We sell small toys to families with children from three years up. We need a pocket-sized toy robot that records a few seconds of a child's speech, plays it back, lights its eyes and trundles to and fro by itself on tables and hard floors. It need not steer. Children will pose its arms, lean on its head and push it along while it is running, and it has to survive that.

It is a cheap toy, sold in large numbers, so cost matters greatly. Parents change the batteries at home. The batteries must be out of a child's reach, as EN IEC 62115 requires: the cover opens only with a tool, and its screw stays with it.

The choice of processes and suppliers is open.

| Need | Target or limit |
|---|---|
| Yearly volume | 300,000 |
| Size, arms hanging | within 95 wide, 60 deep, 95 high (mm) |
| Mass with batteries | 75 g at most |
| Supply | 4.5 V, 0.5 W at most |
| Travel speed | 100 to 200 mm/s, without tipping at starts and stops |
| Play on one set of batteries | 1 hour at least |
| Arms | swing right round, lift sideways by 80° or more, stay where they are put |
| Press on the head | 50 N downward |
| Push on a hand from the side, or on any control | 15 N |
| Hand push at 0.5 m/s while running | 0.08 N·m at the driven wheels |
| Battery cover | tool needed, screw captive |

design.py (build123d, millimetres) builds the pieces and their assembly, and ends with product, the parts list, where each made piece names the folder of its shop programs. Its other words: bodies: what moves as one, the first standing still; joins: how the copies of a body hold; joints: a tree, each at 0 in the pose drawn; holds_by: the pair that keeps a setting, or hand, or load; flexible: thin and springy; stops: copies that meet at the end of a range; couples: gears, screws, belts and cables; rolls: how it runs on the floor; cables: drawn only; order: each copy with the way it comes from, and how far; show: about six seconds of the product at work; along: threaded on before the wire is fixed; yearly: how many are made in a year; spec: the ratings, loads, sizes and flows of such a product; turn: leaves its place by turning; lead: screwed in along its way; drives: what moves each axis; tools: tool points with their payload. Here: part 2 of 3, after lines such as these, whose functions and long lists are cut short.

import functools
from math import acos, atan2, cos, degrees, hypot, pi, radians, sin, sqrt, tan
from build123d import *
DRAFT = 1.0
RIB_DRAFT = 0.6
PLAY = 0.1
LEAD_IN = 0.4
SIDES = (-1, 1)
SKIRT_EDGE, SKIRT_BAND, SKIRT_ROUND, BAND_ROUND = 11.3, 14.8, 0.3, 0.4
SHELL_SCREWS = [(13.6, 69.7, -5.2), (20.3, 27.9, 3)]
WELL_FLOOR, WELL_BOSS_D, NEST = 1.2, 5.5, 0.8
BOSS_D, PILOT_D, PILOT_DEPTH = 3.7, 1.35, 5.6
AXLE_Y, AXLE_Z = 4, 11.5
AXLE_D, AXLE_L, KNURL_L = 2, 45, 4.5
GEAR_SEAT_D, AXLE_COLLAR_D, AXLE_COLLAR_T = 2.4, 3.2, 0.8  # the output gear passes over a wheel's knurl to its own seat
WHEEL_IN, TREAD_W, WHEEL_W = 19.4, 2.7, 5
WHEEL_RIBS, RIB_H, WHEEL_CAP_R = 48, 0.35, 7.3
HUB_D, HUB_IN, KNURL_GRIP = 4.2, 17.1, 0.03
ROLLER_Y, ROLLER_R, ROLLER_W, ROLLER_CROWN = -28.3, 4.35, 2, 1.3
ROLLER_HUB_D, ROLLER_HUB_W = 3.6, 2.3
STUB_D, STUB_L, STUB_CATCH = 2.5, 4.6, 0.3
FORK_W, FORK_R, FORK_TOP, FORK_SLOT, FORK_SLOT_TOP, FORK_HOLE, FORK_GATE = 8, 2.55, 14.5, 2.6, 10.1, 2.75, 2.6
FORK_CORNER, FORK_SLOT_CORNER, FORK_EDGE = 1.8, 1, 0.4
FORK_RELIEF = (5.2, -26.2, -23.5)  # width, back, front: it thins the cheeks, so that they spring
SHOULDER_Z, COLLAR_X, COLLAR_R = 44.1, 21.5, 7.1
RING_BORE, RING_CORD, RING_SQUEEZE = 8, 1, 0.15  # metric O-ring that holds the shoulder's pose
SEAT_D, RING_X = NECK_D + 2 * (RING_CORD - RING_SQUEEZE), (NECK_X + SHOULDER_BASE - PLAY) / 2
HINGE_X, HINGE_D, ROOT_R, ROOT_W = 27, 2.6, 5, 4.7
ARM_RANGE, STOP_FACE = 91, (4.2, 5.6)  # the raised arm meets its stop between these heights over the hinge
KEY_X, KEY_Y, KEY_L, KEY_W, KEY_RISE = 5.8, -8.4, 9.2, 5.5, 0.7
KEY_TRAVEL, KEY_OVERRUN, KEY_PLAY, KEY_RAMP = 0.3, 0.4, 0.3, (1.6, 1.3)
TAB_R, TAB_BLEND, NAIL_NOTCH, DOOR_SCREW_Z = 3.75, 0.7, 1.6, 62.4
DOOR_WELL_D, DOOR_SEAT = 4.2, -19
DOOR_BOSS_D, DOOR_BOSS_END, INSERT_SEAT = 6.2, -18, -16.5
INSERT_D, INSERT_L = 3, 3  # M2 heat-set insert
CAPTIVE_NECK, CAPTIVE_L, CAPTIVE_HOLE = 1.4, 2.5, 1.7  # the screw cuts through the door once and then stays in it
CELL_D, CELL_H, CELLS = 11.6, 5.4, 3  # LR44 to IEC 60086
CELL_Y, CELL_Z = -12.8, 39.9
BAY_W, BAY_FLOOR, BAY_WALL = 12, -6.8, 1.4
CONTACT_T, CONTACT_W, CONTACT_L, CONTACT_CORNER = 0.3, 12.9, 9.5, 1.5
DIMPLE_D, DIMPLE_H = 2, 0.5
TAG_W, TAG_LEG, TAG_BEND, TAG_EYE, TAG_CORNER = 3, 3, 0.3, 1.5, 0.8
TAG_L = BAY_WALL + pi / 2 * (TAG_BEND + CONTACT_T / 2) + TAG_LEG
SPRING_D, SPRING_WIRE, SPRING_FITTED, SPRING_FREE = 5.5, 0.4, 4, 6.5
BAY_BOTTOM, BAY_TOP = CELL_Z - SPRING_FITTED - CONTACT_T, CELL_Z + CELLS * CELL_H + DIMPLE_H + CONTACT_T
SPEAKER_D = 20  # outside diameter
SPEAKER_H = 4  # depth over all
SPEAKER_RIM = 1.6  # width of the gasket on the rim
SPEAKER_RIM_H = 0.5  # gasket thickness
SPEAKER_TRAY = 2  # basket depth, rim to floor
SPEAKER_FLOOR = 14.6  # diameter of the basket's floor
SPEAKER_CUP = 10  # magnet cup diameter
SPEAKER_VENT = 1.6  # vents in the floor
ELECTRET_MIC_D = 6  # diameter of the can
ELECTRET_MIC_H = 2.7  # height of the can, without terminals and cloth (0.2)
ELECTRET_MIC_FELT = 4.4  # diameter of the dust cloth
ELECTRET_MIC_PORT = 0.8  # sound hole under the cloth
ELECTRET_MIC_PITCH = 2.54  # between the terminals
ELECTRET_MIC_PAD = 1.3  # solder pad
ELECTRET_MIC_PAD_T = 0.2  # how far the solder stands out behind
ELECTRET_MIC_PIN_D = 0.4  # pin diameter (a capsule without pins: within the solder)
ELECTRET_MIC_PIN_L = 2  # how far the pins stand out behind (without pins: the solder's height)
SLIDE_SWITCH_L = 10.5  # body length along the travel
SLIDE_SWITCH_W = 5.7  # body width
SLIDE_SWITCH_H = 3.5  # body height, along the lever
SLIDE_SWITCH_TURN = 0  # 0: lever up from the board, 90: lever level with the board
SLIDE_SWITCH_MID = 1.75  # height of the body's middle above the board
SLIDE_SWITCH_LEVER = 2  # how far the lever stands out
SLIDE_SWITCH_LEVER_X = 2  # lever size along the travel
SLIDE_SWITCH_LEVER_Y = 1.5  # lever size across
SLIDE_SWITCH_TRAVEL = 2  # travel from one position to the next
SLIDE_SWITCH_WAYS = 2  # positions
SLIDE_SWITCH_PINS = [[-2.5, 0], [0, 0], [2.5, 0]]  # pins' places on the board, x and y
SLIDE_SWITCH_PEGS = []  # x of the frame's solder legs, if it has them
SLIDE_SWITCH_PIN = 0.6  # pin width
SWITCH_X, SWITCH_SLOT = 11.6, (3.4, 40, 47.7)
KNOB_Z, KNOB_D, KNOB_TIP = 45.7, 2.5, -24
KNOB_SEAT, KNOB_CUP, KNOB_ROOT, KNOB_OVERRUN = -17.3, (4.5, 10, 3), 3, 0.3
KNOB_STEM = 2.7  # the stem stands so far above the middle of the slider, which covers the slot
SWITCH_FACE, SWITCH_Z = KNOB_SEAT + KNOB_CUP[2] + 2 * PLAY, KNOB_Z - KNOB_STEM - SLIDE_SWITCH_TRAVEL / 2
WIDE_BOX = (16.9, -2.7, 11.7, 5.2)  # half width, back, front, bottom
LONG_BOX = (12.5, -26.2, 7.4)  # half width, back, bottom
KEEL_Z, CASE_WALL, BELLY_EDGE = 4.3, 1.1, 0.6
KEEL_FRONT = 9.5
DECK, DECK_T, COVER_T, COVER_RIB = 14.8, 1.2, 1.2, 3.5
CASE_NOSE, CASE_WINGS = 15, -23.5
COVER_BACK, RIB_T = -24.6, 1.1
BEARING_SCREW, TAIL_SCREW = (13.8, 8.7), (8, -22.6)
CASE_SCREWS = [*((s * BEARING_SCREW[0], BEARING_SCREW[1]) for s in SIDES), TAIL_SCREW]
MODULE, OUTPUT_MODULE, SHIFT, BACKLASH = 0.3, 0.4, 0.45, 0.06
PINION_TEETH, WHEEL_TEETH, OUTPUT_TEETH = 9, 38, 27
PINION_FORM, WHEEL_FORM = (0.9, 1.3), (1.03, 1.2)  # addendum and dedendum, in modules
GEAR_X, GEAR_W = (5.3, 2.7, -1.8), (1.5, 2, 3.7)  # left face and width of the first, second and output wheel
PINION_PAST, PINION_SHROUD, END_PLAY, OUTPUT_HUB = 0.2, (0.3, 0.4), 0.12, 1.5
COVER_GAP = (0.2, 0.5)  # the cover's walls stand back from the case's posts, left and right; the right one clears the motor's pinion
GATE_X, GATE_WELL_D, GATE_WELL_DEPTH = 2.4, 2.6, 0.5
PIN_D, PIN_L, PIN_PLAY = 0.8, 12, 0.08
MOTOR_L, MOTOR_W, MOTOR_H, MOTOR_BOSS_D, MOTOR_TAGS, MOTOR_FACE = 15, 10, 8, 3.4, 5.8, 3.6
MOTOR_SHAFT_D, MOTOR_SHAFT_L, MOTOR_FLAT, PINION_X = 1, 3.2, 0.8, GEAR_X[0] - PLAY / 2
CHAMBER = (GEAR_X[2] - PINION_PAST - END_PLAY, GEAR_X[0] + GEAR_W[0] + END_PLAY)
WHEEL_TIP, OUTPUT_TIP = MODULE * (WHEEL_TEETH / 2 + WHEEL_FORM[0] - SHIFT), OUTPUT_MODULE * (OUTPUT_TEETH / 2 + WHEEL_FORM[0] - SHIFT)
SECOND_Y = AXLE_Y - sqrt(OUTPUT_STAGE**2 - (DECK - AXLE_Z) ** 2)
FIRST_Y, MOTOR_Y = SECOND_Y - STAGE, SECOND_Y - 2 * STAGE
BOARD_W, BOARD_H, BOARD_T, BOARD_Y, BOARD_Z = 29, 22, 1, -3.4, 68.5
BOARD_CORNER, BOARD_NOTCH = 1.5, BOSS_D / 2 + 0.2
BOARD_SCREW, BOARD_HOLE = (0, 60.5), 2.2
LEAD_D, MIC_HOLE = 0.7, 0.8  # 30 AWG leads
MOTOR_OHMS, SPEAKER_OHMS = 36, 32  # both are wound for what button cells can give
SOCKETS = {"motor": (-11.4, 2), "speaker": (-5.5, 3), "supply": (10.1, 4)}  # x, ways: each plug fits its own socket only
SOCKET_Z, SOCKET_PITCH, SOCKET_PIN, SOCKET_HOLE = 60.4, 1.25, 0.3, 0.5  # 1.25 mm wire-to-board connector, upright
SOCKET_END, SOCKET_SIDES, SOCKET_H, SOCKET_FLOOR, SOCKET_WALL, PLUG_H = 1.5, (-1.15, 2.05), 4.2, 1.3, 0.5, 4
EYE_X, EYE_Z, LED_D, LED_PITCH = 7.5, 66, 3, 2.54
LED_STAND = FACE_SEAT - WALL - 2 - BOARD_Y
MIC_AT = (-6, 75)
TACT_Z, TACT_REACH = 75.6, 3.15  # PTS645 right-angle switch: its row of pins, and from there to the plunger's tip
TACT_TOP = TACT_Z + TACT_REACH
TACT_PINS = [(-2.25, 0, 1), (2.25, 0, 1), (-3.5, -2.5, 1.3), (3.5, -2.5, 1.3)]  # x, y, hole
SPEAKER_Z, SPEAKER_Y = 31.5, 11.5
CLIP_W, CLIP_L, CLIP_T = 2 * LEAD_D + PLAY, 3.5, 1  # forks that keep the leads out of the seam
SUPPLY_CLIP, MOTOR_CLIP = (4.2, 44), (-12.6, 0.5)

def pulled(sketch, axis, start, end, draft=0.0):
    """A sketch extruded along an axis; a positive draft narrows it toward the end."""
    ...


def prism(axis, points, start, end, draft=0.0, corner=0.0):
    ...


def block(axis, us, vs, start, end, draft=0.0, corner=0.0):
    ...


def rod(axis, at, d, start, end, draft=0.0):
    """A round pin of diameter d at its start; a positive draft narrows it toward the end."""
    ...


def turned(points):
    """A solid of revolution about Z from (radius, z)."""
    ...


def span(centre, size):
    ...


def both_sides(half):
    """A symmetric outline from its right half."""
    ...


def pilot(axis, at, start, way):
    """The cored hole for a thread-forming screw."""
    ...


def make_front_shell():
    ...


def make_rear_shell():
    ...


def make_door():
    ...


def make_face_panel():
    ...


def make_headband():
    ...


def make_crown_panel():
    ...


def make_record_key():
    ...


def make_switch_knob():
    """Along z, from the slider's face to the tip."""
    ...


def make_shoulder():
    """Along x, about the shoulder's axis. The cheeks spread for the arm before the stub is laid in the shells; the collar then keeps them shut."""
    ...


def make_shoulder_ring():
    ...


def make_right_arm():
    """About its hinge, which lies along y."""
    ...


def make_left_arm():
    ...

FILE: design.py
# ---------------------------------------------------------------- wheels and drive

@functools.cache
def make_wheel():
    """Along z, which points outward from the tread's inner edge."""
    r, hub = AXLE_Z - RIB_H, HUB_IN - WHEEL_IN
    with BuildPart() as wheel:
        with BuildSketch(Plane.XZ):
            with BuildLine():
                Polyline((WHEEL_CAP_R + 0.15, WHEEL_W - 0.4), (WHEEL_CAP_R + 0.1, WHEEL_W - 0.7), (WHEEL_CAP_R - 0.2, WHEEL_W - 0.7), (WHEEL_CAP_R - 0.3, WHEEL_W - 0.25))
                TangentArc((0, WHEEL_W), (WHEEL_CAP_R - 0.3, WHEEL_W - 0.25), tangent=(1, 0))
                Polyline((0, WHEEL_W), (0, hub), (HUB_D / 2, hub), (HUB_D / 2 + 0.1, WHEEL_W - 1.4), (WHEEL_CAP_R - 0.4, WHEEL_W - 1.8), (r - 1.2, TREAD_W - 0.7), (r - 1.1, 0), (r, 0), (r, TREAD_W))
                ThreePointArc((r, TREAD_W), (9.4, WHEEL_W - 1.15), (WHEEL_CAP_R + 0.15, WHEEL_W - 0.4))
            make_face()
        revolve(axis=Axis.Z)
        with BuildSketch():
            with PolarLocations(r, WHEEL_RIBS):
                Polygon((-0.3, -0.6), (RIB_H - 0.005, -0.2), (RIB_H - 0.005, 0.2), (-0.3, 0.6), align=None)
        extrude(amount=TREAD_W - 0.2)
        bore = (AXLE_D - KNURL_GRIP) / 2
        add(turned([(0, hub), (bore + 0.3, hub), (bore, hub + 0.3), (bore, AXLE_L / 2 - WHEEL_IN), (0, AXLE_L / 2 - WHEEL_IN)]), mode=Mode.SUBTRACT)
    return wheel.part


@functools.cache
def make_roller():
    half, flank = ROLLER_W / 2, ROLLER_R - ROLLER_CROWN
    with BuildPart() as roller:
        with BuildSketch(Plane.XZ):  # the tread comes to a blunt ridge
            with BuildLine():
                Polyline((flank, half), (0, half), (0, -half), (flank, -half))
                for s in SIDES:
                    TangentArc((flank, s * half), (ROLLER_R, s * 0.15), tangent=(1, 0))
                Line((ROLLER_R, -0.15), (ROLLER_R, 0.15))
            make_face()
        revolve(axis=Axis.Z)
        Cylinder(ROLLER_HUB_D / 2, ROLLER_HUB_W)  # keeps the stubs evenly in their holes
        Cylinder(STUB_D / 2, STUB_L)
    return roller.part


def teeth(count, module):
    """Involute spur teeth, 20 degrees, with round roots, the first on +x. Pinions are shifted outward and wheels inward."""
    shift, (addendum, dedendum) = (SHIFT, PINION_FORM) if count == PINION_TEETH else (-SHIFT, WHEEL_FORM)
    pitch = module * count / 2
    base, root, tip = pitch * cos(radians(20)), pitch - module * (dedendum - shift), pitch + module * (addendum + shift)
    involute = lambda r: tan(acos(min(base / r, 1))) - acos(min(base / r, 1))
    half = lambda r: (pi * module / 2 + 2 * shift * module * tan(radians(20)) - BACKLASH / 2) / (2 * pitch) + involute(pitch) - involute(r)
    at = lambda r, angle: (r * cos(angle), r * sin(angle))
    foot, gap = max(base, root + 0.4 * module), pi / count
    with BuildSketch() as gear:
        with BuildLine():
            for k in range(count):
                middle = 2 * k * gap
                for s in SIDES:
                    ThreePointArc(*[at(r, middle + s * half(r)) for r in (foot, (foot + tip) / 2, tip)])
                Line(at(tip, middle - half(tip)), at(tip, middle + half(tip)))
                ThreePointArc(at(foot, middle + half(foot)), at(root, middle + gap), at(foot, middle + 2 * gap - half(foot)))
        make_face()
    return gear.sketch


def flatted(grow=0.0):
    """The section of the motor shaft's end."""
    with BuildSketch() as section:
        Circle(MOTOR_SHAFT_D / 2 + grow)
        with Locations((0, MOTOR_FLAT - MOTOR_SHAFT_D / 2)):
            Rectangle(2, 1, align=(Align.CENTER, Align.MIN), mode=Mode.SUBTRACT)
    return section.sketch


@functools.cache
def make_pinion():
    """It is pressed on until it meets the end of the shaft's flat."""
    with BuildPart() as pinion:
        extrude(teeth(PINION_TEETH, MODULE), amount=GEAR_W[0] + PLAY, dir=(0, 0, 1))
        extrude(flatted(-0.01), amount=GEAR_W[0] + PLAY, mode=Mode.SUBTRACT)
        add(rod("Z", (0, 0), MOTOR_SHAFT_D + 0.3, 0, 0.3, 30) & pulled(flatted(0.2), "Z", 0, 1), mode=Mode.SUBTRACT)
    return pinion.part


def cluster(stage, module):
    """A wheel on z = 0 with the next stage's pinion under it, free on a pin."""
    with BuildPart() as gear:
        extrude(teeth(WHEEL_TEETH, MODULE), amount=GEAR_W[stage], dir=(0, 0, 1))
        extrude(teeth(PINION_TEETH, module), amount=GEAR_X[stage] - GEAR_X[stage + 1] + PINION_PAST, dir=(0, 0, -1))
        add(rod("Z", (0, 0), module * (PINION_TEETH + 3), 0, -PINION_SHROUD[stage]))  # ties the pinion's teeth together at their foot
        add(rod("Z", (GATE_X, 0), GATE_WELL_D, GEAR_W[stage], GEAR_W[stage] - GATE_WELL_DEPTH, 30), mode=Mode.SUBTRACT)  # sinks the gate under the face that runs on the post
        Hole((PIN_D + PIN_PLAY) / 2)
    return gear.part


@functools.cache
def make_compound_gear():
    return cluster(0, MODULE)


@functools.cache
def make_drive_gear():
    return cluster(1, OUTPUT_MODULE)


@functools.cache
def make_output_gear():
    """Its hub stops on the axle's collar."""
    bore, hub = (GEAR_SEAT_D - 2 * KNURL_GRIP) / 2, GEAR_SEAT_D / 2 + 1.1
    with BuildPart() as gear:
        extrude(teeth(OUTPUT_TEETH, OUTPUT_MODULE), amount=GEAR_W[2], dir=(0, 0, 1))
        add(rod("Z", (0, 0), 2 * (OUTPUT_TIP - 2), 0, GEAR_W[2] - 1.5, DRAFT), mode=Mode.SUBTRACT)
        add(rod("Z", (0, 0), 2 * hub, -OUTPUT_HUB, GEAR_W[2], -RIB_DRAFT))
        add(turned([(0, -OUTPUT_HUB), (bore + 0.3, -OUTPUT_HUB), (bore, 0.3 - OUTPUT_HUB), (bore, GEAR_W[2]), (0, GEAR_W[2])]), mode=Mode.SUBTRACT)
    return gear.part


def axle_profile():
    """(radius, z), from the left end to the right."""
    r, end, seat, stop = AXLE_D / 2, AXLE_L / 2, GEAR_SEAT_D / 2, GEAR_X[2] - OUTPUT_HUB
    upset = [(AXLE_COLLAR_D / 2, stop - AXLE_COLLAR_T), (AXLE_COLLAR_D / 2, stop), (seat, stop)]
    return [(0, -end), (r - 0.2, -end), (r, 0.2 - end), (r, stop - AXLE_COLLAR_T - 0.4), (seat, stop - AXLE_COLLAR_T), *upset,
            (seat, GEAR_X[2] + GEAR_W[2] - 0.4), (r, GEAR_X[2] + GEAR_W[2]), (r, end - 0.2), (r - 0.2, end), (0, end)]


@functools.cache
def make_axle():
    with BuildPart() as axle:
        add(turned(axle_profile()))
    return axle.part


def motor_outline(grow=0.0):
    with BuildSketch() as outline:
        Circle(MOTOR_W / 2 + grow)
        Rectangle(2 * MOTOR_W, MOTOR_H + 2 * grow, mode=Mode.INTERSECT)
    return outline.sketch


def shaft_seats():
    """What motor and gear pins leave free in case and cover."""
    back = MOTOR_FACE - MOTOR_L
    seats = [Pos(0, MOTOR_Y, DECK) * pulled(motor_outline(0.02), "X", back - 0.05, MOTOR_FACE + 0.05), rod("X", (MOTOR_Y, DECK), MOTOR_BOSS_D + PLAY, MOTOR_FACE, GEAR_X[0])]
    seats += [rod("X", (MOTOR_Y, DECK), 3.2, back, back - 0.8), block("X", span(MOTOR_Y, 7.6), (DECK - 0.3, DECK + COVER_T + 0.3), back, back - 3.6)]  # rear bearing, terminals
    return seats + [rod("X", (y, DECK), PIN_D, *span(sum(CHAMBER) / 2, PIN_L + PLAY)) for y in (FIRST_Y, SECOND_Y)]


def axle_slots():
    w = AXLE_D + PLAY
    return [rod("X", (AXLE_Y, AXLE_Z), w, -18, 18), prism("X", [(AXLE_Y + y, z) for y, z in both_sides([(w / 2, AXLE_Z), (w / 2, DECK - LEAD_IN), (w / 2 + 1, DECK + 1)])], -18, 18)]


def keel_strip(inset, ys, bottom):
    """Keel and fork share their drafted sides."""
    return block("Z", span(0, FORK_W - 2 * inset), ys, DECK, bottom, RIB_DRAFT)


def belly(inset, top):
    """The wide box, the long box and the keel, inset from the outside. The output gear runs in the keel."""
    half, back, front, bottom = WIDE_BOX
    lean = lambda z: (DECK - z) * tan(radians(DRAFT))
    wide = prism("Y", both_sides([(half - inset - 1.1, bottom + inset), (half - inset - lean(bottom), bottom + inset + 1), (half - inset + lean(2 * DECK - top), top)]), back, front + 1)
    wide &= prism("X", [(back + inset, top), (back + inset + 0.1, 8.6 + 0.4 * inset), (back + 3.7 + 0.4 * inset, bottom + inset - 0.1), (front - inset - 3, bottom + inset - 0.1), (front - inset - 0.1, 8 + 0.4 * inset), (front - inset, top)], -20, 20)
    half, back, bottom = LONG_BOX
    side = half - inset * 1.35
    sections = [(bottom + inset, half - 1.1 - inset * 1.2, back + 0.45 + inset), (9.2 if inset else SKIRT_EDGE, side - 0.05, back + 0.05 + inset), (top, side, back + inset)]
    long = Solid.make_loft([Wire.make_polygon([(-x, y, z), (x, y, z), (x, 1, z), (-x, 1, z)]) for z, x, y in sections], ruled=True)
    if not inset:
        long = long.fillet(BELLY_EDGE, [e for e in long.edges() if e.center().Y < 0 and (e.center().Z < bottom + 0.1 or e.center().Y < back + 1 and abs(e.center().X) > 1)])
    keel = keel_strip(inset, (-22.3 if inset else ROLLER_Y, KEEL_FRONT - inset), KEEL_Z + inset) & block("Z", (-20, 20), (-40, 20), 0, 9.5)
    return wide.fuse(long, keel)


def fork_holes(more=0.0):
    return rod("X", (ROLLER_Y, ROLLER_R), FORK_HOLE, -FORK_W / 2 - 1 - more, FORK_W / 2 + 1 + more)


def fork_gate(more=0.0):
    """The grooves by which the roller goes in from behind: its stubs spread the cheeks on a ramp, and drop into the holes."""
    ledge, mouth = STUB_L / 2 - STUB_CATCH, STUB_L / 2 + PLAY
    ramp = [(ledge, ROLLER_Y), (ledge, ROLLER_Y - FORK_HOLE / 2 - 0.2), (mouth, ROLLER_Y - FORK_R), (mouth + 0.02 * (1 + more), ROLLER_Y - FORK_R - 1 - more)]
    return prism("Z", both_sides(ramp), *span(ROLLER_R, FORK_GATE))


@functools.cache
def make_gear_case():
    with BuildPart() as fittings:
        add(block("Z", (MOTOR_FACE, GEAR_X[0] - 0.3), (MOTOR_Y - 5, MOTOR_Y + 4.5), DECK + 0.6, 4, -RIB_DRAFT))  # the motor's face plate
        left, right = span(sum(CHAMBER) / 2, PIN_L + 2)
        posts = [(FIRST_Y, (left, GEAR_X[1] - PINION_PAST - END_PLAY)), (FIRST_Y, (CHAMBER[1], right)), (SECOND_Y, (left, CHAMBER[0])), (SECOND_Y, (CHAMBER[1], right))]
        add([block("Z", xs, span(y, PIN_D + 1.4), DECK, 4, -RIB_DRAFT) for y, xs in posts])  # they carry the pins, and keep the gears in their tracks
        add(block("Z", (GEAR_X[1] + GEAR_W[1] + END_PLAY, right), span(SECOND_Y + 0.2, PIN_D + 1), DECK, 4, -RIB_DRAFT))
        add([block("Z", span(x, 1), span(MOTOR_Y, MOTOR_W + 2), DECK, 4, -RIB_DRAFT) for x in (-8, 1)])  # motor cradle
        add(rod("Z", TAIL_SCREW, BOSS_D, DECK + 1, 4, -RIB_DRAFT))
        add([block("Z", (s * (BEARING_SCREW[0] - BOSS_D / 2), s * 19), (BEARING_SCREW[1] - BOSS_D / 2, 14), DECK + 1, 4, -RIB_DRAFT, BOSS_D / 2) for s in SIDES])
        add(block("Z", span(0, FORK_RELIEF[0] + 2.2), (-22.3, -30), FORK_SLOT_TOP + CASE_WALL, 4, -RIB_DRAFT))  # hood over the roller
    with BuildSketch() as fork:
        back, front = span(ROLLER_Y, 2 * FORK_R)
        with BuildLine():
            Polyline((front, ROLLER_R), (front, FORK_TOP), (back, FORK_TOP), (back, ROLLER_R))
            ThreePointArc((back, ROLLER_R), (ROLLER_Y, ROLLER_R - FORK_R), (front, ROLLER_R))
        make_face()
        fillet(fork.vertices().group_by(Axis.Y)[-1].sort_by(Axis.X)[0], FORK_CORNER)
    with BuildPart() as case:
        add(belly(0, DECK))
        prong = (pulled(fork.sketch, "X", -FORK_W, FORK_W) & keel_strip(0, (-35, -20), 0)).solids()[0]
        add(prong.fillet(FORK_EDGE, [e for e in prong.edges() if abs(e.center().X) > 1 and e.center().Y < ROLLER_Y + 0.1]))
        deck = [(WIDE_BOX[0], CASE_WINGS), (WIDE_BOX[0], WIDE_BOX[2]), (WIDE_BOX[0] - 3, CASE_NOSE)]
        add(prism("Z", both_sides(deck), DECK - DECK_T, DECK))
        add(belly(CASE_WALL, DECK + 0.5).cut(fittings.part), mode=Mode.SUBTRACT)
        slot = block("Z", span(0, FORK_SLOT - 0.1), (FORK_RELIEF[2], -33), FORK_SLOT_TOP, 0, -RIB_DRAFT)
        add(slot.fillet(FORK_SLOT_CORNER, slot.edges().group_by(Axis.Z)[-1].filter_by(Axis.Y)), mode=Mode.SUBTRACT)
        add(block("Z", span(0, FORK_RELIEF[0]), FORK_RELIEF[1:], FORK_SLOT_TOP, 0, -RIB_DRAFT, 0.5), mode=Mode.SUBTRACT)
        add(block("Z", span(0, FORK_SLOT - 0.1), span(ROLLER_Y + 0.9, 1.8), FORK_SLOT_TOP - FORK_SLOT_CORNER, FORK_TOP - DECK_T, RIB_DRAFT), mode=Mode.SUBTRACT)  # cores the fork
        for room_for in (fork_holes(), fork_gate(), *shaft_seats(), *axle_slots()):
            add(room_for, mode=Mode.SUBTRACT)
        add([pilot("Z", at, DECK, -1) for at in CASE_SCREWS], mode=Mode.SUBTRACT)
    return case.part


def cover_humps(grow):
    tip = WHEEL_TIP + 0.4
    roof = prism("X", [(MOTOR_Y - 2.2 - grow, DECK), (MOTOR_Y - 2.1 - grow, DECK + 3 + 0.5 * grow), (FIRST_Y - 3 - 0.4 * grow, DECK + tip + grow), (SECOND_Y + 3 + 0.4 * grow, DECK + tip + grow), (AXLE_Y + 5.3 + grow, DECK + 1.6 + 0.5 * grow), (AXLE_Y + 5.4 + grow, DECK)], -20, 20)
    left, right = COVER_GAP
    rooms = [(GEAR_X[0] - 0.3, -30), (GEAR_X[1] - PINION_PAST - END_PLAY - left, FIRST_Y - 2.05), (CHAMBER[0] - left, SECOND_Y - 2.8)]  # left wall and back of the room of each stage
    gears = [roof & block("Z", (x - grow, CHAMBER[1] + right + grow), (y - grow, 30), DECK, DECK + 8, RIB_DRAFT) for x, y in rooms]
    back = MOTOR_FACE - MOTOR_L
    motor = block("Z", (back - 0.1 - grow, MOTOR_FACE + 0.1 + 0.5 * grow), span(MOTOR_Y, MOTOR_W + 0.3 + 2 * grow), DECK, DECK + MOTOR_H / 2 + grow, RIB_DRAFT)
    return [*gears, motor]


@functools.cache
def make_gear_cover():
    half, back, front, bottom = WIDE_BOX
    with BuildPart() as cover:
        add(prism("Z", both_sides([(LONG_BOX[0], COVER_BACK), (LONG_BOX[0], back), (half, back), (half, front)]), DECK, DECK + COVER_T))
        add(cover_humps(COVER_T))
        magnet = SPEAKER_Y - SPEAKER_H - PLAY
        rake = prism("X", [(SECOND_Y, DECK), (SECOND_Y, DECK + 7), (magnet - 2, SPEAKER_Z + 2), (magnet + 1, SPEAKER_Z + 2), (magnet + 1, DECK)], -2, 2)
        add(block("Z", span(0, 1), (SECOND_Y - 1, magnet), SPEAKER_Z + 1.5, DECK + 1, -RIB_DRAFT) & rake)  # stands behind the speaker's magnet
        add([block("Z", span(MOTOR_CLIP[0] + s * (CLIP_W + CLIP_T) / 2, CLIP_T), span(MOTOR_CLIP[1], 3), DECK + COVER_T + CLIP_L, DECK + 1, -RIB_DRAFT) for s in SIDES])
        add(cover_humps(0) + shaft_seats(), mode=Mode.SUBTRACT)
        for s in SIDES:  # fingers that close the axle's bearings
            add(block("Z", (s * (half - CASE_WALL - 0.6), s * (half - 0.05)), span(AXLE_Y, AXLE_D), DECK, AXLE_Z + 0.6))
            add(block("Z", (s * (half - 1.3), s * half), (back, front), DECK + COVER_T, DECK + COVER_T + COVER_RIB, RIB_DRAFT))  # carries the wheel's load to the screw
        add(axle_slots()[0], mode=Mode.SUBTRACT)
        add([rod("Z", at, 2, DECK, DECK + 3) for at in CASE_SCREWS], mode=Mode.SUBTRACT)
    return cover.part


# ---------------------------------------------------------------- electrics

def contact_blank():
    """Flat, as it goes through the bay's floor; its tag points along +y."""
    with BuildPart() as plate:
        with BuildSketch() as blank:
            Polygon(*both_sides([(CONTACT_W / 2, -CONTACT_L), (CONTACT_W / 2, 0), (TAG_W / 2, 0), (TAG_W / 2, TAG_L)]), align=None)
            fillet([v for v in blank.vertices() if v.Y < -1], CONTACT_CORNER)
            fillet([v for v in blank.vertices() if v.Y > 1], TAG_CORNER)
            with Locations((0, TAG_L - TAG_LEG / 2)):
                Circle(TAG_EYE / 2, mode=Mode.SUBTRACT)
        extrude(amount=CONTACT_T)
        for z, mode in ((CONTACT_T, Mode.ADD), (0, Mode.SUBTRACT)):  # the dimple meets the cell, or centres the spring
            add(rod("Z", (0, CELL_Y - BAY_FLOOR), DIMPLE_D + 2 * DIMPLE_H, z, z + DIMPLE_H, 45), mode=mode)
    return plate.part


@functools.cache
def make_contact():
    """Its tag is bent up behind the bay's floor after fitting."""
    flat, bend = contact_blank(), Axis((0, BAY_WALL, CONTACT_T + TAG_BEND), (1, 0, 0))
    leg = flat & block("Z", span(0, CONTACT_W), (TAG_L - TAG_LEG, TAG_L), 0, CONTACT_T)
    with BuildPart() as contact:
        add(flat & block("Z", span(0, CONTACT_W), (-CONTACT_L, BAY_WALL), 0, CONTACT_T + DIMPLE_H))
        revolve(contact.faces().sort_by(Axis.Y)[-1], bend, 90)
        add((Pos(0, BAY_WALL + TAG_LEG - TAG_L) * leg).rotate(bend, 90))
    return contact.part


def make_cell_spring():
    with BuildPart() as spring:
        Cylinder(SPRING_D / 2, SPRING_FITTED, align=(Align.CENTER, Align.CENTER, Align.MIN))
        Hole(SPRING_D / 2 - SPRING_WIRE)
    return spring.part


def socket_pins(ways):
    return [(k - (ways - 1) / 2) * SOCKET_PITCH for k in range(ways)]


def socket_room(ways, play=0.0):
    """The plug's section; two ribs on one side key it."""
    half, (low, high) = socket_pins(ways)[-1] + SOCKET_END - SOCKET_WALL - play, SOCKET_SIDES
    low, high = low + SOCKET_WALL + play, high - SOCKET_WALL - play
    return both_sides([(half, low), (half, high), (half - 0.6 + 2 * play, high), (half - 0.6 + 2 * play, high - 0.4)])


def socket(ways):
    """It stands on z = 0, about its row of pins."""
    with BuildPart() as header:
        add(block("Z", span(0, 2 * (socket_pins(ways)[-1] + SOCKET_END)), SOCKET_SIDES, 0, SOCKET_H))
        add(prism("Z", socket_room(ways), SOCKET_FLOOR, SOCKET_H), mode=Mode.SUBTRACT)
        add([block("Z", span(x, SOCKET_PIN), span(0, SOCKET_PIN), -2.3, SOCKET_H - 0.7) for x in socket_pins(ways)])
    return header.part


def plug(ways):
    """As it sits in its socket; the leads are crimped into it from above."""
    top = SOCKET_FLOOR + PLUG_H
    with BuildPart() as housing:
        add(prism("Z", socket_room(ways, 0.02), SOCKET_FLOOR, top))
        add(block("Z", span(0, 2 * (socket_pins(ways)[-1] + SOCKET_END)), (SOCKET_SIDES[0] + SOCKET_WALL - 0.2, SOCKET_SIDES[1] - SOCKET_WALL), top - 0.6, top))  # grip
        add([block("Z", span(x, SOCKET_PIN - 0.04), span(0, SOCKET_PIN - 0.04), SOCKET_FLOOR, SOCKET_H - 0.5) for x in socket_pins(ways)], mode=Mode.SUBTRACT)  # its contacts pinch the pins
    return housing.part


def make_motor_socket():
    return socket(SOCKETS["motor"][1])


def make_speaker_socket():
    return socket(SOCKETS["speaker"][1])


def make_supply_socket():
    return socket(SOCKETS["supply"][1])


def make_motor_plug():
    return plug(SOCKETS["motor"][1])


def make_speaker_plug():
    return plug(SOCKETS["speaker"][1])


def make_supply_plug():
    return plug(SOCKETS["supply"][1])


def make_board():
    """Its parts stand on +z, which faces the rear; y is up."""
    x, z, joint = SHELL_SCREWS[0]
    with BuildPart() as board:
        with BuildSketch():
            RectangleRounded(BOARD_W, BOARD_H, BOARD_CORNER)
            with Locations(*[(s * x, z - BOARD_Z) for s in SIDES]):
                Circle(BOARD_NOTCH, mode=Mode.SUBTRACT)
            with Locations((BOARD_SCREW[0], BOARD_SCREW[1] - BOARD_Z)):
                Circle(BOARD_HOLE / 2, mode=Mode.SUBTRACT)
            leads = [(KEY_X + x, TACT_Z + y, hole) for x, y, hole in TACT_PINS] + [(x + pin, SOCKET_Z, SOCKET_HOLE) for x, ways in SOCKETS.values() for pin in socket_pins(ways)]
            leads += [(MIC_AT[0] + s * ELECTRET_MIC_PITCH / 2, MIC_AT[1], MIC_HOLE) for s in SIDES] + [(eye * EYE_X + s * LED_PITCH / 2, EYE_Z, 0.9) for eye in SIDES for s in SIDES]
            for x, z, hole in leads:
                with Locations((x, z - BOARD_Z)):
                    Circle(hole / 2, mode=Mode.SUBTRACT)
        extrude(amount=BOARD_T)
    return board.part


def make_cell():
    """LR44, minus down."""
    with BuildPart() as cell:
        add(turned([(0, 0), (4.2, 0), (4.5, 0.4), (CELL_D / 2 - 0.3, 0.4), (CELL_D / 2, 0.8), (CELL_D / 2, CELL_H - 0.2), (CELL_D / 2 - 0.2, CELL_H), (0, CELL_H)]))
    return cell.part


def make_motor():
    """Its shaft points to +z from the front face."""
    with BuildPart() as motor:
        extrude(motor_outline(), amount=MOTOR_L, dir=(0, 0, -1))
        add([rod("Z", (0, 0), MOTOR_BOSS_D, 0, 0.8), rod("Z", (0, 0), 3, -MOTOR_L, -MOTOR_L - 0.6)])
        add([block("Z", span(s * MOTOR_TAGS / 2, 1), span(0, 0.3), -MOTOR_L, -MOTOR_L - 3.2) for s in SIDES])
        add(rod("Z", (0, 0), MOTOR_SHAFT_D + 0.04, 1, 1 - MOTOR_L), mode=Mode.SUBTRACT)
    return motor.part


def make_motor_shaft():
    with BuildPart() as shaft:
        add(rod("Z", (0, 0), MOTOR_SHAFT_D, 1.05 - MOTOR_L, PINION_X - MOTOR_FACE))
        extrude(flatted(), amount=MOTOR_SHAFT_L)
    return shaft.part


def make_motor_capacitor():
    """A disc about x, on two leads that stand on z = 0."""
    with BuildPart() as capacitor:
        add(rod("X", (0, 3.4), 3.6, -0.7, 0.7))
        fillet(capacitor.edges().filter_by(GeomType.CIRCLE), 0.6)
        add([prism("X", [(s * (MOTOR_TAGS / 2 + 0.3), 0), (s * 1.1, 2.8), (s * 0.7, 2.6), (s * (MOTOR_TAGS / 2 - 0.3), 0)], -0.2, 0.2) for s in SIDES])
    return capacitor.part


def make_gear_pin():
    with BuildPart() as pin:
        Cylinder(PIN_D / 2, PIN_L)
        chamfer(pin.edges().filter_by(GeomType.CIRCLE), 0.1)
    return pin.part

def make_speaker_basket():
    a, b, g = SPEAKER_D / 2 - SPEAKER_RIM - 0.8, SPEAKER_FLOOR / 2, -SPEAKER_RIM_H
    with BuildPart() as basket:
        with BuildSketch(Plane.XZ):  # 0.5 mm sheet, pressed to a tray with a flat rim
            with BuildLine():
                Polyline((0, -SPEAKER_TRAY), (b, -SPEAKER_TRAY), (a, g), (SPEAKER_D / 2, g), (SPEAKER_D / 2, g - 0.5), (a + 0.5, g - 0.5), (b + 0.4, -SPEAKER_TRAY - 0.5), (0, -SPEAKER_TRAY - 0.5), close=True)
            make_face()
        revolve(axis=Axis.Z)
        with PolarLocations((SPEAKER_CUP + SPEAKER_FLOOR) / 4, 6):
            Cylinder(SPEAKER_VENT / 2, 100, mode=Mode.SUBTRACT)
        with Locations((0, 0, -SPEAKER_H)):
            Cylinder(SPEAKER_CUP / 2, SPEAKER_H - SPEAKER_TRAY, align=(Align.CENTER, Align.CENTER, Align.MIN))  # the magnet in its cup
        fillet(basket.edges().group_by(Axis.Z)[0], 0.5)
    return basket.part


def make_speaker_cone():
    a, g, c = SPEAKER_D / 2 - SPEAKER_RIM, -SPEAKER_RIM_H, SPEAKER_CUP * 0.36
    roll, low = 0.07 * SPEAKER_D, -SPEAKER_TRAY + 0.6
    with BuildPart() as cone:
        with BuildSketch(Plane.XZ):  # rim, roll, cone and dome: one curve drawn twice, 0.25 mm apart
            with BuildLine():
                for up in (0, 0.25):
                    Line((a - 0.02, g + up), (a - 0.8, g + up))
                    ThreePointArc((a - 0.8, g + up), (a - 0.8 - roll / 2, g + up + 0.1 * roll), (a - 0.8 - roll, g + up))
                    Line((a - 0.8 - roll, g + up), (c, low + up))
                    ThreePointArc((c, low + up), (c / 2, low + up + 0.19 * c), (0, low + up + 0.25 * c))
                Line((a - 0.02, g), (a - 0.02, g + 0.25))
                Line((0, low + 0.25 * c), (0, low + 0.25 * c + 0.25))
            make_face()
        revolve(axis=Axis.Z)
    return cone.part


def make_speaker_gasket():
    with BuildPart() as gasket:
        Cylinder(SPEAKER_D / 2, SPEAKER_RIM_H, align=(Align.CENTER, Align.CENTER, Align.MAX))
        Cylinder(SPEAKER_D / 2 - SPEAKER_RIM, SPEAKER_RIM_H, align=(Align.CENTER, Align.CENTER, Align.MAX), mode=Mode.SUBTRACT)
    return gasket.part


def make_speaker_terminals():
    wide = (SPEAKER_FLOOR - SPEAKER_CUP) / 2 - 0.6
    with BuildPart() as terminals:
        with Locations((0, -(SPEAKER_FLOOR + SPEAKER_CUP) / 4, -SPEAKER_TRAY - 0.5)):
            Box(SPEAKER_CUP * 0.38, wide, 0.6, align=(Align.CENTER, Align.CENTER, Align.MAX))
        with Locations((-SPEAKER_CUP * 0.1, -(SPEAKER_FLOOR + SPEAKER_CUP) / 4, -SPEAKER_TRAY - 1.1), (SPEAKER_CUP * 0.1, -(SPEAKER_FLOOR + SPEAKER_CUP) / 4, -SPEAKER_TRAY - 1.1)):
            Cylinder(min(wide, SPEAKER_CUP * 0.2) * 0.4, 0.2, align=(Align.CENTER, Align.CENTER, Align.MAX))  # solder
    return terminals.part


def make_electret_mic_can():
    with BuildPart() as can:
        Cylinder(ELECTRET_MIC_D / 2, ELECTRET_MIC_H, align=(Align.CENTER, Align.CENTER, Align.MIN))
        fillet(can.edges().group_by(Axis.Z)[-1], 0.25)
        fillet(can.edges().group_by(Axis.Z)[0], 0.15)  # the edge is rolled over the board
        Cylinder(ELECTRET_MIC_D / 2 - 0.6, 0.2, align=(Align.CENTER, Align.CENTER, Align.MIN), mode=Mode.SUBTRACT)
        with Locations((0, 0, 0.2)):
            Cylinder(ELECTRET_MIC_D / 2 - 0.2, ELECTRET_MIC_H - 0.4, align=(Align.CENTER, Align.CENTER, Align.MIN), mode=Mode.SUBTRACT)
        with Locations((0, 0, ELECTRET_MIC_H)):
            Cylinder(ELECTRET_MIC_PORT / 2, 1, mode=Mode.SUBTRACT)
    return can.part


def make_electret_mic_cloth():
    with BuildPart() as cloth:
        with Locations((0, 0, ELECTRET_MIC_H)):
            Cylinder(ELECTRET_MIC_FELT / 2, 0.2, align=(Align.CENTER, Align.CENTER, Align.MIN))
    return cloth.part


def make_electret_mic_board():
    with BuildPart() as board:
        with Locations((0, 0, 0.2)):
            Cylinder(ELECTRET_MIC_D / 2 - 0.2, 0.4, align=(Align.CENTER, Align.CENTER, Align.MIN))
    return board.part


def make_electret_mic_terminals():
    with BuildPart() as terminals:
        with Locations((-ELECTRET_MIC_PITCH / 2, 0, 0.2), (ELECTRET_MIC_PITCH / 2, 0, 0.2)):
            Cylinder(ELECTRET_MIC_PAD / 2, ELECTRET_MIC_PAD_T + 0.2, align=(Align.CENTER, Align.CENTER, Align.MAX))
            Cylinder(ELECTRET_MIC_PIN_D / 2, ELECTRET_MIC_PIN_L + 0.2, align=(Align.CENTER, Align.CENTER, Align.MAX))
        with Locations((ELECTRET_MIC_PITCH / 2, 0, 0.2)):  # the track that joins ground to the can
            Box(ELECTRET_MIC_D / 2 - 0.6 - ELECTRET_MIC_PITCH / 2, ELECTRET_MIC_PAD / 2, 0.05, align=(Align.MIN, Align.CENTER, Align.MAX))
    return terminals.part


def make_eye_lamp():
    """A 3 mm LED whose flange stands on z = 0; its leads reach through the board."""
    with BuildPart() as lamp:
        add([rod("Z", (0, 0), 3.8, 0, 1), rod("Z", (0, 0), LED_D, 1, 5.2)])
        fillet(lamp.edges().group_by(Axis.Z)[-1], 1.4)
        add([block("Z", span(s * LED_PITCH / 2, 0.5), span(0, 0.5), 0, -LED_STAND - BOARD_T - 0.8) for s in SIDES])
    return lamp.part


def make_key_switch():
    """Right-angle tactile switch 6 x 6; it stands on z = 0 and is pressed from +y."""
    stem = BOARD_Y - BOARD_T - KEY_Y
    with BuildPart() as switch:
        add(block("Z", span(0, 7), (-0.9, 2.6), 0, stem + 3.1))
        add([block("Z", span(s * 3.5, 0.5), (-3, 0), 0, 3) for s in SIDES])
        add([rod("Z", (x, y), 0.7, 0.5, -2.5) for x, y, hole in TACT_PINS])
        add(rod("Y", (0, stem), 3.6, 2.6, TACT_REACH - 1.5 - KEY_TRAVEL), mode=Mode.SUBTRACT)
    return switch.part


def make_key_plunger():
    with BuildPart() as plunger:
        add(rod("Y", (0, BOARD_Y - BOARD_T - KEY_Y), 3.5, TACT_REACH - 1.5, TACT_REACH))
    return plunger.part


def make_slide_switch_body():
    run = SLIDE_SWITCH_TRAVEL * (SLIDE_SWITCH_WAYS - 1)
    with BuildPart() as body:
        with Locations(Location((0, 0, SLIDE_SWITCH_MID), (SLIDE_SWITCH_TURN, 0, 0))):
            Box(SLIDE_SWITCH_L - 0.4, SLIDE_SWITCH_W - 0.4, SLIDE_SWITCH_H)  # base
            with Locations((0, 0, 0.4)):
                Box(SLIDE_SWITCH_L, SLIDE_SWITCH_W, SLIDE_SWITCH_H - 0.8)  # steel frame folded round it
            with Locations((0, 0, SLIDE_SWITCH_H / 2)):
                Box(SLIDE_SWITCH_LEVER_X + run + 0.2, SLIDE_SWITCH_LEVER_Y + 0.2, 2, mode=Mode.SUBTRACT)
        with Locations(*[(x, y, -1.2) for x, y in SLIDE_SWITCH_PINS]):
            Box(SLIDE_SWITCH_PIN, 0.4, 4)
        for x in SLIDE_SWITCH_PEGS:
            with Locations((x, 0, -1)):
                Box(0.3, 1.1, 4)
    return body.part


def make_slide_switch_lever():
    with BuildPart() as lever:  # drawn at the -x end of its travel
        with Locations(Location((-SLIDE_SWITCH_TRAVEL * (SLIDE_SWITCH_WAYS - 1) / 2, 0, SLIDE_SWITCH_MID), (SLIDE_SWITCH_TURN, 0, 0))):
            with Locations((0, 0, SLIDE_SWITCH_H / 2 - 0.95)):
                Box(SLIDE_SWITCH_LEVER_X, SLIDE_SWITCH_LEVER_Y, SLIDE_SWITCH_LEVER + 0.95, align=(Align.CENTER, Align.CENTER, Align.MIN))
    return lever.part


def pan_screw(d, length, head_d, head_h, point):
    with BuildPart() as screw:
        add(turned([(0, -length), (point[0] / 2, -length), (d / 2, point[1] - length), (d / 2, 0), (head_d / 2, 0), (head_d / 2, head_h), (0, head_h)]))
        fillet(screw.edges().group_by(Axis.Z)[-1], 0.55 * head_h)
        add([block("Z", span(0, a), span(0, b), head_h, 0.35 * head_h, 8) for a, b in ((0.6 * head_d, 0.5), (0.5, 0.6 * head_d))], mode=Mode.SUBTRACT)
    return screw.part


def make_tapping_screw():
    return pan_screw(1.7, 6, 3.2, 1.4, (0.3, 1.36))


def make_door_screw():
    with BuildPart() as screw:
        add(pan_screw(2, 5, 4, 1.6, (1.5, 0.24)))
        add(turned([(CAPTIVE_NECK / 2, 0), (1.1, 0), (1.1, -CAPTIVE_L), (CAPTIVE_NECK / 2, -CAPTIVE_L)]), mode=Mode.SUBTRACT)
    return screw.part


def make_door_insert():
    with BuildPart() as insert:
        Cylinder(INSERT_D / 2, INSERT_L, align=(Align.CENTER, Align.CENTER, Align.MAX))
        Hole(1)
    return insert.part


# ---------------------------------------------------------------- places

def facing_back(x, y, z):
    return Location(Plane((x, y, z), x_dir=(1, 0, 0), z_dir=(0, -1, 0)))


def facing_front(x, y, z):
    return Location(Plane((x, y, z), x_dir=(-1, 0, 0), z_dir=(0, 1, 0)))


def across(x, y, z, turn=0.0, side=1):
    return Location(Plane((x, y, z), x_dir=(0, 1, 0), z_dir=(side, 0, 0))) * Rot(0, 0, turn)


def meshed(turn, line, driver, driven):
    """The turn of a gear that lies in the direction `line` from a driver turned by `turn`."""
    return line + 180 - (turn - line) * driver / driven + 180 / driven


FIRST_TURN = meshed(0, 0, PINION_TEETH, WHEEL_TEETH)
SECOND_TURN = meshed(FIRST_TURN, 0, PINION_TEETH, WHEEL_TEETH)
OUTPUT_TURN = meshed(SECOND_TURN, degrees(atan2(AXLE_Z - DECK, AXLE_Y - SECOND_Y)), PINION_TEETH, OUTPUT_TEETH)
MIC_PLACE = facing_back(MIC_AT[0], BOARD_Y - BOARD_T - ELECTRET_MIC_PAD_T, MIC_AT[1])
SPEAKER_PLACE = facing_front(0, SPEAKER_Y, SPEAKER_Z) * Rot(0, 0, 180)
SWITCH_PLACE = facing_back(SWITCH_X, SWITCH_FACE + SLIDE_SWITCH_H, SWITCH_Z) * Rot(0, 0, -90)
SOCKET_PLACE = {name: facing_back(x, BOARD_Y - BOARD_T, SOCKET_Z) for name, (x, ways) in SOCKETS.items()}

if __name__ == "__main__":
    tapping_screw, lamp, cell, pin, ring = make_tapping_screw(), make_eye_lamp(), make_cell(), make_gear_pin(), make_shoulder_ring()
    assembly = Compound(children=[
        Location() * make_front_shell(),  # Front shell-1
        Location() * make_rear_shell(),  # Rear shell-1
        Location() * make_door(),  # Door-1
        Location() * make_face_panel(),  # Face-1
        Location() * make_headband(),  # Headband-1
        Location() * make_crown_panel(),  # Crown panel-1
        Location() * make_record_key(),  # Record key-1
        facing_back(SWITCH_X, KNOB_SEAT + PLAY, KNOB_Z - KNOB_STEM) * make_switch_knob(),  # Switch knob-1
        *[Location((0, 0, SHOULDER_Z), (0, 0, turn)) * make_shoulder() for turn in (180, 0)],  # Shoulder
        *[across(s * RING_X, 0, SHOULDER_Z) * ring for s in SIDES],  # Shoulder ring
        Location((-HINGE_X, 0, SHOULDER_Z)) * make_left_arm(),  # Left arm-1
        Location((HINGE_X, 0, SHOULDER_Z)) * make_right_arm(),  # Right arm-1
        *[across(s * WHEEL_IN, AXLE_Y, AXLE_Z, side=s) * make_wheel() for s in SIDES],  # Wheel
        across(0, ROLLER_Y, ROLLER_R) * make_roller(),  # Tail roller-1
        Location() * make_gear_case(),  # Gear case-1
        Location() * make_gear_cover(),  # Gear cover-1
        across(0, AXLE_Y, AXLE_Z) * make_axle(),  # Axle-1
        across(GEAR_X[2], AXLE_Y, AXLE_Z, OUTPUT_TURN) * make_output_gear(),  # Output gear-1
        across(GEAR_X[0], FIRST_Y, DECK, FIRST_TURN) * make_compound_gear(),  # Compound gear-1
        across(GEAR_X[1], SECOND_Y, DECK, SECOND_TURN) * make_drive_gear(),  # Drive gear-1
        *[across(sum(CHAMBER) / 2, y, DECK) * pin for y in (FIRST_Y, SECOND_Y)],  # Gear pin
        across(PINION_X, MOTOR_Y, DECK) * make_pinion(),  # Pinion-1
        across(MOTOR_FACE, MOTOR_Y, DECK) * make_motor(),  # Motor-1
        across(MOTOR_FACE, MOTOR_Y, DECK) * make_motor_shaft(),  # Motor shaft-1
        Location((MOTOR_FACE - MOTOR_L - 2.2, MOTOR_Y, DECK + 0.15)) * make_motor_capacitor(),  # Motor capacitor-1
        *[Location((x, y, DECK + COVER_T)) * tapping_screw for x, y in CASE_SCREWS],  # Case screw
        facing_back(0, BOARD_Y, BOARD_Z) * make_board(),  # Board-1
        facing_back(BOARD_SCREW[0], BOARD_Y - BOARD_T, BOARD_SCREW[1]) * tapping_screw,  # Board screw-1
        MIC_PLACE * make_electret_mic_can(),  # Microphone can-1
        MIC_PLACE * make_electret_mic_cloth(),  # Microphone cloth-1
        MIC_PLACE * make_electret_mic_board(),  # Microphone back-1
        MIC_PLACE * make_electret_mic_terminals(),  # Microphone pins-1
        facing_back(KEY_X, BOARD_Y - BOARD_T, TACT_Z) * make_key_switch(),  # Key switch-1
        facing_back(KEY_X, BOARD_Y - BOARD_T, TACT_Z) * make_key_plunger(),  # Key plunger-1
        *[facing_front(s * EYE_X, BOARD_Y + LED_STAND, EYE_Z) * lamp for s in SIDES],  # Eye lamp
        SOCKET_PLACE["motor"] * make_motor_socket(),  # Motor socket-1
        SOCKET_PLACE["motor"] * make_motor_plug(),  # Motor plug-1
        SOCKET_PLACE["speaker"] * make_speaker_socket(),  # Speaker socket-1
        SOCKET_PLACE["speaker"] * make_speaker_plug(),  # Speaker plug-1
        SOCKET_PLACE["supply"] * make_supply_socket(),  # Supply socket-1
        SOCKET_PLACE["supply"] * make_supply_plug(),  # Supply plug-1
        SPEAKER_PLACE * make_speaker_basket(),  # Speaker basket-1
        SPEAKER_PLACE * make_speaker_cone(),  # Speaker cone-1
        SPEAKER_PLACE * make_speaker_gasket(),  # Speaker gasket-1
        SPEAKER_PLACE * make_speaker_terminals(),  # Speaker terminals-1
        SWITCH_PLACE * make_slide_switch_body(),  # Slide switch-1
        SWITCH_PLACE * make_slide_switch_lever(),  # Slide lever-1
        *[Location((0, BAY_FLOOR, z), (0, turn, 0)) * make_contact() for z, turn in ((BAY_BOTTOM, 0), (BAY_TOP, 180))],  # Cell contact
        Location((0, CELL_Y, CELL_Z - SPRING_FITTED)) * make_cell_spring(),  # Cell spring-1
        *[Location((0, CELL_Y, CELL_Z + k * CELL_H)) * cell for k in range(CELLS)],  # Cell
        facing_front(0, INSERT_SEAT + INSERT_L, DOOR_SCREW_Z) * make_door_insert(),  # Door insert-1
        facing_back(0, DOOR_SEAT, DOOR_SCREW_Z) * make_door_screw(),  # Door screw-1
        *[facing_back(s * x, joint - WELL_FLOOR, z) * tapping_screw for x, z, joint in SHELL_SCREWS for s in SIDES],  # Shell screw
    ])


GREEN, GREY, WHITE = "#8fdc32 plastic", "#3c3d3a plastic", "#f0efe8 plastic"
MOTOR = f"flat brushed DC motor 1015, 10 x 8 x 15, D shaft 1, 4.5 V, 11000 rpm, {MOTOR_OHMS} ohm, 0.2 W"
SLIDE_SWITCH = f"slide switch SPDT, {SLIDE_SWITCH_L} x {SLIDE_SWITCH_W}, {SLIDE_SWITCH_TRAVEL} mm travel, lever {SLIDE_SWITCH_LEVER}, 0.5 A"
SPEAKER, MICROPHONE = f"small loudspeaker 20 x 4, {SPEAKER_OHMS} ohm, 0.25 W", "electret microphone capsule 6 x 2.7, pins, -42 dB"


def made(name, material, finish, **more):
    return {name: {"folder": name.lower().replace(" ", "_"), "material": material, "finish": finish, **more}}


def lead(colour, *points):
    return {"d": LEAD_D, "finish": colour + " plastic", "through": [["frame", list(at), list(way)] for at, way in points]}


def to_plug(name, way, x):
    """The last run of a lead: back through the neck at x, beside the cell bay, and round into its plug from behind."""
    pin, face = SOCKETS[name][0] + socket_pins(SOCKETS[name][1])[way], BOARD_Y - BOARD_T - SOCKET_FLOOR - PLUG_H
    return ((x, face + 2, 52), (0, -1, 0.5)), ((x, face - 5, 57.5), (pin - x, 0, 5)), ((pin, face - 1, SOCKET_Z), AHEAD), ((pin, face, SOCKET_Z), AHEAD)


def supply_run(s):
    """Up through the clip on the cell bay, then a loop that hangs in the belly, so that the shells can lie side by side."""
    x, z = SUPPLY_CLIP[0] + s * LEAD_D / 2, SUPPLY_CLIP[1]
    y = BAY_FLOOR + BAY_WALL + CLIP_L / 2
    return ((x, y, z - 1.5), UP), ((x, y, z + 1.5), UP), ((x, y + 3.5, z + 5), AHEAD), ((x, y + 7, z + 1.5), DOWN), ((x + 4, y + 7 + s, LOOP_Z), RIGHT), ((x + 8, y + 5 + s, z), UP)


def motor_run(s):
    """From a terminal, forward through the clip on the gear cover, and up."""
    x, y, z = MOTOR_CLIP[0] + s * LEAD_D / 2, MOTOR_CLIP[1], DECK + COVER_T + CLIP_L / 2
    start = (TERMINAL_X, MOTOR_Y + s * MOTOR_TAGS / 2, DECK + 0.15)
    return (start, (-0.3, 0, 1)), ((TERMINAL_X - 0.2 + s, start[1] + 5, z + 3.5 - s), AHEAD), ((x, y - 1.5, z), AHEAD), ((x, y + 1.5, z), AHEAD), ((x, y + 5, z + 5), UP), ((x, y - 0.5, 44), (0, -0.3, 1))


def put(*copies, way=None, travel=None):
    return {"put": list(copies), **({"from": list(way), "travel": travel} if way else {})}


def hinge(name, on, at, axis, **more):
    return {"name": name, "type": "hinge", "on": on, "moves": name, "at": list(at), "axis": list(axis), **more}


UP, DOWN, AHEAD, BACK, RIGHT, LEFT = (0, 0, 1), (0, 0, -1), (0, 1, 0), (0, -1, 0), (1, 0, 0), (-1, 0, 0)
LOOP_Z, TAG_RISE = 26, CONTACT_T + TAG_BEND + TAG_LEG / 2
TAG_Y, PIN_Y, TERMINAL_X = BAY_FLOOR + BAY_WALL + TAG_BEND + CONTACT_T, SWITCH_FACE + SLIDE_SWITCH_H + 3.2, MOTOR_FACE - MOTOR_L - 3
MOTOR_RPM, MOTOR_TORQUE, MOTOR_STALL, GEAR_EFFICIENCY = 5100, 0.00008, 0.00027, 0.7  # pulsed to a mean of 3 V, whatever the cells give above that
PUSH_TORQUE = 0.08  # the toy is pushed at 0.5 m/s against its running motor; while the motor coasts it is a quarter of this
SOCKET_COPIES, PLUG_COPIES = ([f"{name.title()} {half}-1" for name in SOCKETS] for half in ("socket", "plug"))

product = {
    "name": "Pocket voice-recording robot",
    "yearly": 300000,
    "pieces": {
        **made("Front shell", "ABS", GREEN),
        **made("Rear shell", "ABS", GREEN),
        **made("Door", "ABS", GREEN),
        **made("Gear case", "ABS", GREEN),
        **made("Gear cover", "ABS", GREEN),
        **made("Face", "PC", "#24272a plastic"),  # smoked, so that the eye lamps shine through
        **made("Headband", "ABS", GREY),
        **made("Crown panel", "ABS", GREY),
        **made("Record key", "ABS", GREY),
        **made("Switch knob", "acetal (POM)", GREY),
        **made("Shoulder", "acetal (POM)", GREY),
        **made("Left arm", "ABS", GREY),
        **made("Right arm", "ABS", GREY),
        **made("Wheel", "ABS", GREY),
        **made("Tail roller", "acetal (POM)", GREY),
        **made("Pinion", "acetal (POM)", WHITE),
        **made("Compound gear", "acetal (POM)", WHITE),
        **made("Drive gear", "acetal (POM)", WHITE),
        **made("Output gear", "acetal (POM)", WHITE),
        **made("Axle", "cold-heading steel C10C", "nickel"),
        **made("Cell contact", "steel DC01", "nickel", set=True),
        **made("Cell spring", "spring steel", "nickel"),
        **made("Board", "FR4", "green"),
        "Gear pin": {"bought": f"hardened steel needle pin {PIN_D} x {PIN_L}", "material": "steel", "finish": "steel", "grams": 0.05},
        "Motor": {"bought": MOTOR, "material": "zinc steel", "finish": "zinc steel", "grams": 4.3},
        "Motor shaft": {"bought": MOTOR, "material": "steel", "finish": "steel", "grams": 0.11},
        "Motor capacitor": {"bought": "ceramic disc capacitor 100 nF 50 V", "material": "ceramic", "finish": "#c8742c plastic", "grams": 0.08},
        "Speaker basket": {"bought": SPEAKER, "material": "zinc steel", "finish": "zinc steel", "grams": 2.4},
        "Speaker cone": {"bought": SPEAKER, "material": "paper or polyester film", "finish": "black", "grams": 0.08, "flexible": True},
        "Speaker gasket": {"bought": SPEAKER, "material": "grey board", "finish": "grey", "grams": 0.04},
        "Speaker terminals": {"bought": SPEAKER, "material": "epoxy board with solder pads", "finish": "green", "grams": 0.01},
        "Microphone can": {"bought": MICROPHONE, "material": "aluminium", "finish": "aluminium", "grams": 0.16},
        "Microphone cloth": {"bought": MICROPHONE, "material": "polyester cloth", "finish": "black", "grams": 0.001},
        "Microphone back": {"bought": MICROPHONE, "material": "glass epoxy board", "finish": "green", "grams": 0.09},
        "Microphone pins": {"bought": MICROPHONE, "material": "tinned copper", "finish": "tin", "grams": 0.008},
        "Eye lamp": {"bought": "blue LED 3 mm, 3 V, 5 mA, long leads", "material": "epoxy", "finish": "clear", "grams": 0.12},
        "Key switch": {"bought": "tactile switch 6 x 6, right angle, 1.6 N", "material": "PA6", "finish": "black plastic", "grams": 0.3},
        "Key plunger": {"bought": "tactile switch 6 x 6, right angle, 1.6 N", "material": "PA6", "finish": "black plastic", "grams": 0.02},
        "Slide switch": {"bought": SLIDE_SWITCH, "material": "zinc steel", "finish": "zinc steel", "grams": 0.45},
        "Slide lever": {"bought": SLIDE_SWITCH, "material": "pom", "finish": "black plastic", "grams": 0.03},
        **{f"{name.title()} {half}": {"bought": f"1.25 mm wire-to-board {kind}, {ways} ways, 1 A", "material": "PA66", "finish": WHITE, "grams": round(0.02 * (ways + 1), 2)}
           for name, (x, ways) in SOCKETS.items() for half, kind in (("socket", "header socket"), ("plug", "crimp plug"))},
        "Cell": {"bought": "alkaline button cell LR44, 1.5 V, 0.12 Ah", "material": "steel", "finish": "nickel", "grams": 1.95},
        "Shoulder ring": {"bought": f"ORING {RING_BORE}x{RING_CORD}"},
        "Shell screw": {"bought": "TAPPING 1.7x6"},
        "Case screw": {"bought": "TAPPING 1.7x6"},
        "Board screw": {"bought": "TAPPING 1.7x6"},
        "Door screw": {"bought": "captive pan head screw M2 x 5, cross recess, thread 2.5 long", "material": "zinc steel", "finish": "zinc steel", "grams": 0.2,
                       "threads": [{"male": True, "d": 2, "pitch": 0.4, "from": [0, 0, -CAPTIVE_L], "to": [0, 0, -5]}]},
        "Door insert": {"bought": "INSERT M2x3"},
    },
    "bodies": {
        "frame": ["Front shell-1"],
        "axle": ["Axle-1", "Wheel-1", "Wheel-2", "Output gear-1"],
        "second gear": ["Drive gear-1"],
        "first gear": ["Compound gear-1"],
        "rotor": ["Motor shaft-1", "Pinion-1"],
        "roller": ["Tail roller-1"],
        "left shoulder": ["Shoulder-1", "Shoulder ring-1"],
        "right shoulder": ["Shoulder-2", "Shoulder ring-2"],
        "left arm": ["Left arm-1"],
        "right arm": ["Right arm-1"],
        "power slider": ["Switch knob-1", "Slide lever-1"],  # the knob is cupped loosely over the lever, and shut in
        "record key": ["Record key-1", "Key plunger-1"],  # the key only lies on the plunger, with play under the panel
    },
    "joins": [
        ["Wheel-1", "Axle-1", "press"], ["Wheel-2", "Axle-1", "press"], ["Output gear-1", "Axle-1", "press"], ["Pinion-1", "Motor shaft-1", "press"],
        ["Face-1", "Front shell-1", "glue"], ["Crown panel-1", "Rear shell-1", "glue"], ["Door insert-1", "Rear shell-1", "press"],
        ["Cell contact-1", "Rear shell-1", "stake"], ["Cell contact-2", "Rear shell-1", "stake"],  # their tags are bent over
        ["Cell spring-1", "Cell contact-1", "solder"],
        ["Speaker gasket-1", "Front shell-1", "glue"], ["Slide switch-1", "Rear shell-1", "glue"], ["Motor capacitor-1", "Motor-1", "solder"],
        ["Microphone cloth-1", "Microphone can-1", "glue"], ["Microphone back-1", "Microphone can-1", "crimp"], ["Microphone pins-1", "Microphone back-1", "solder"],
        ["Tail roller-1", "Gear case-1", "snap"], ["Left arm-1", "Shoulder-1", "snap"], ["Right arm-1", "Shoulder-2", "snap"],
        *[[part, "Board-1", "solder"] for part in ("Microphone pins-1", "Key switch-1", "Eye lamp-1", "Eye lamp-2", *SOCKET_COPIES)],
        *[[*pair, "press"] for pair in zip(PLUG_COPIES, SOCKET_COPIES)],
    ],
    "joints": [
        hinge("axle", "frame", (0, AXLE_Y, AXLE_Z), LEFT),
        hinge("second gear", "frame", (GEAR_X[1], SECOND_Y, DECK), LEFT),
        hinge("first gear", "frame", (GEAR_X[0], FIRST_Y, DECK), LEFT),
        hinge("rotor", "frame", (MOTOR_FACE, MOTOR_Y, DECK), LEFT),
        hinge("roller", "frame", (0, ROLLER_Y, ROLLER_R), LEFT),
        hinge("left shoulder", "frame", (-COLLAR_X, 0, SHOULDER_Z), RIGHT, holds_by=["Shoulder ring-1", "Rear shell-1"]),
        hinge("right shoulder", "frame", (COLLAR_X, 0, SHOULDER_Z), RIGHT, holds_by=["Shoulder ring-2", "Rear shell-1"]),
        hinge("left arm", "left shoulder", (-HINGE_X, 0, SHOULDER_Z), AHEAD, range=[0, ARM_RANGE], holds_by=["Left arm-1", "Shoulder-1"]),
        hinge("right arm", "right shoulder", (HINGE_X, 0, SHOULDER_Z), BACK, range=[0, ARM_RANGE], holds_by=["Right arm-1", "Shoulder-2"]),
        {"name": "power slider", "type": "slide", "on": "frame", "moves": "power slider", "at": [SWITCH_X, SWITCH_FACE, KNOB_Z], "axis": list(DOWN), "range": [0, SLIDE_SWITCH_TRAVEL], "holds_by": ["Slide lever-1", "Slide switch-1"]},
        {"name": "record key", "type": "slide", "on": "frame", "moves": "record key", "at": [KEY_X, KEY_Y, TACT_TOP], "axis": list(DOWN), "range": [0, KEY_TRAVEL], "holds_by": ["Key plunger-1", "Key switch-1"]},
    ],
    "stops": [
        *[{"joint": joint, "at": at, "between": pair} for at in (0, ARM_RANGE) for joint, pair in (("left arm", ["Left arm-1", "Shoulder-1"]), ("right arm", ["Right arm-1", "Shoulder-2"]))],
        *[{"joint": "power slider", "at": at, "between": ["Slide lever-1", "Slide switch-1"]} for at in (0, SLIDE_SWITCH_TRAVEL)],
        {"joint": "record key", "at": KEY_TRAVEL, "between": ["Key plunger-1", "Key switch-1"]},
    ],
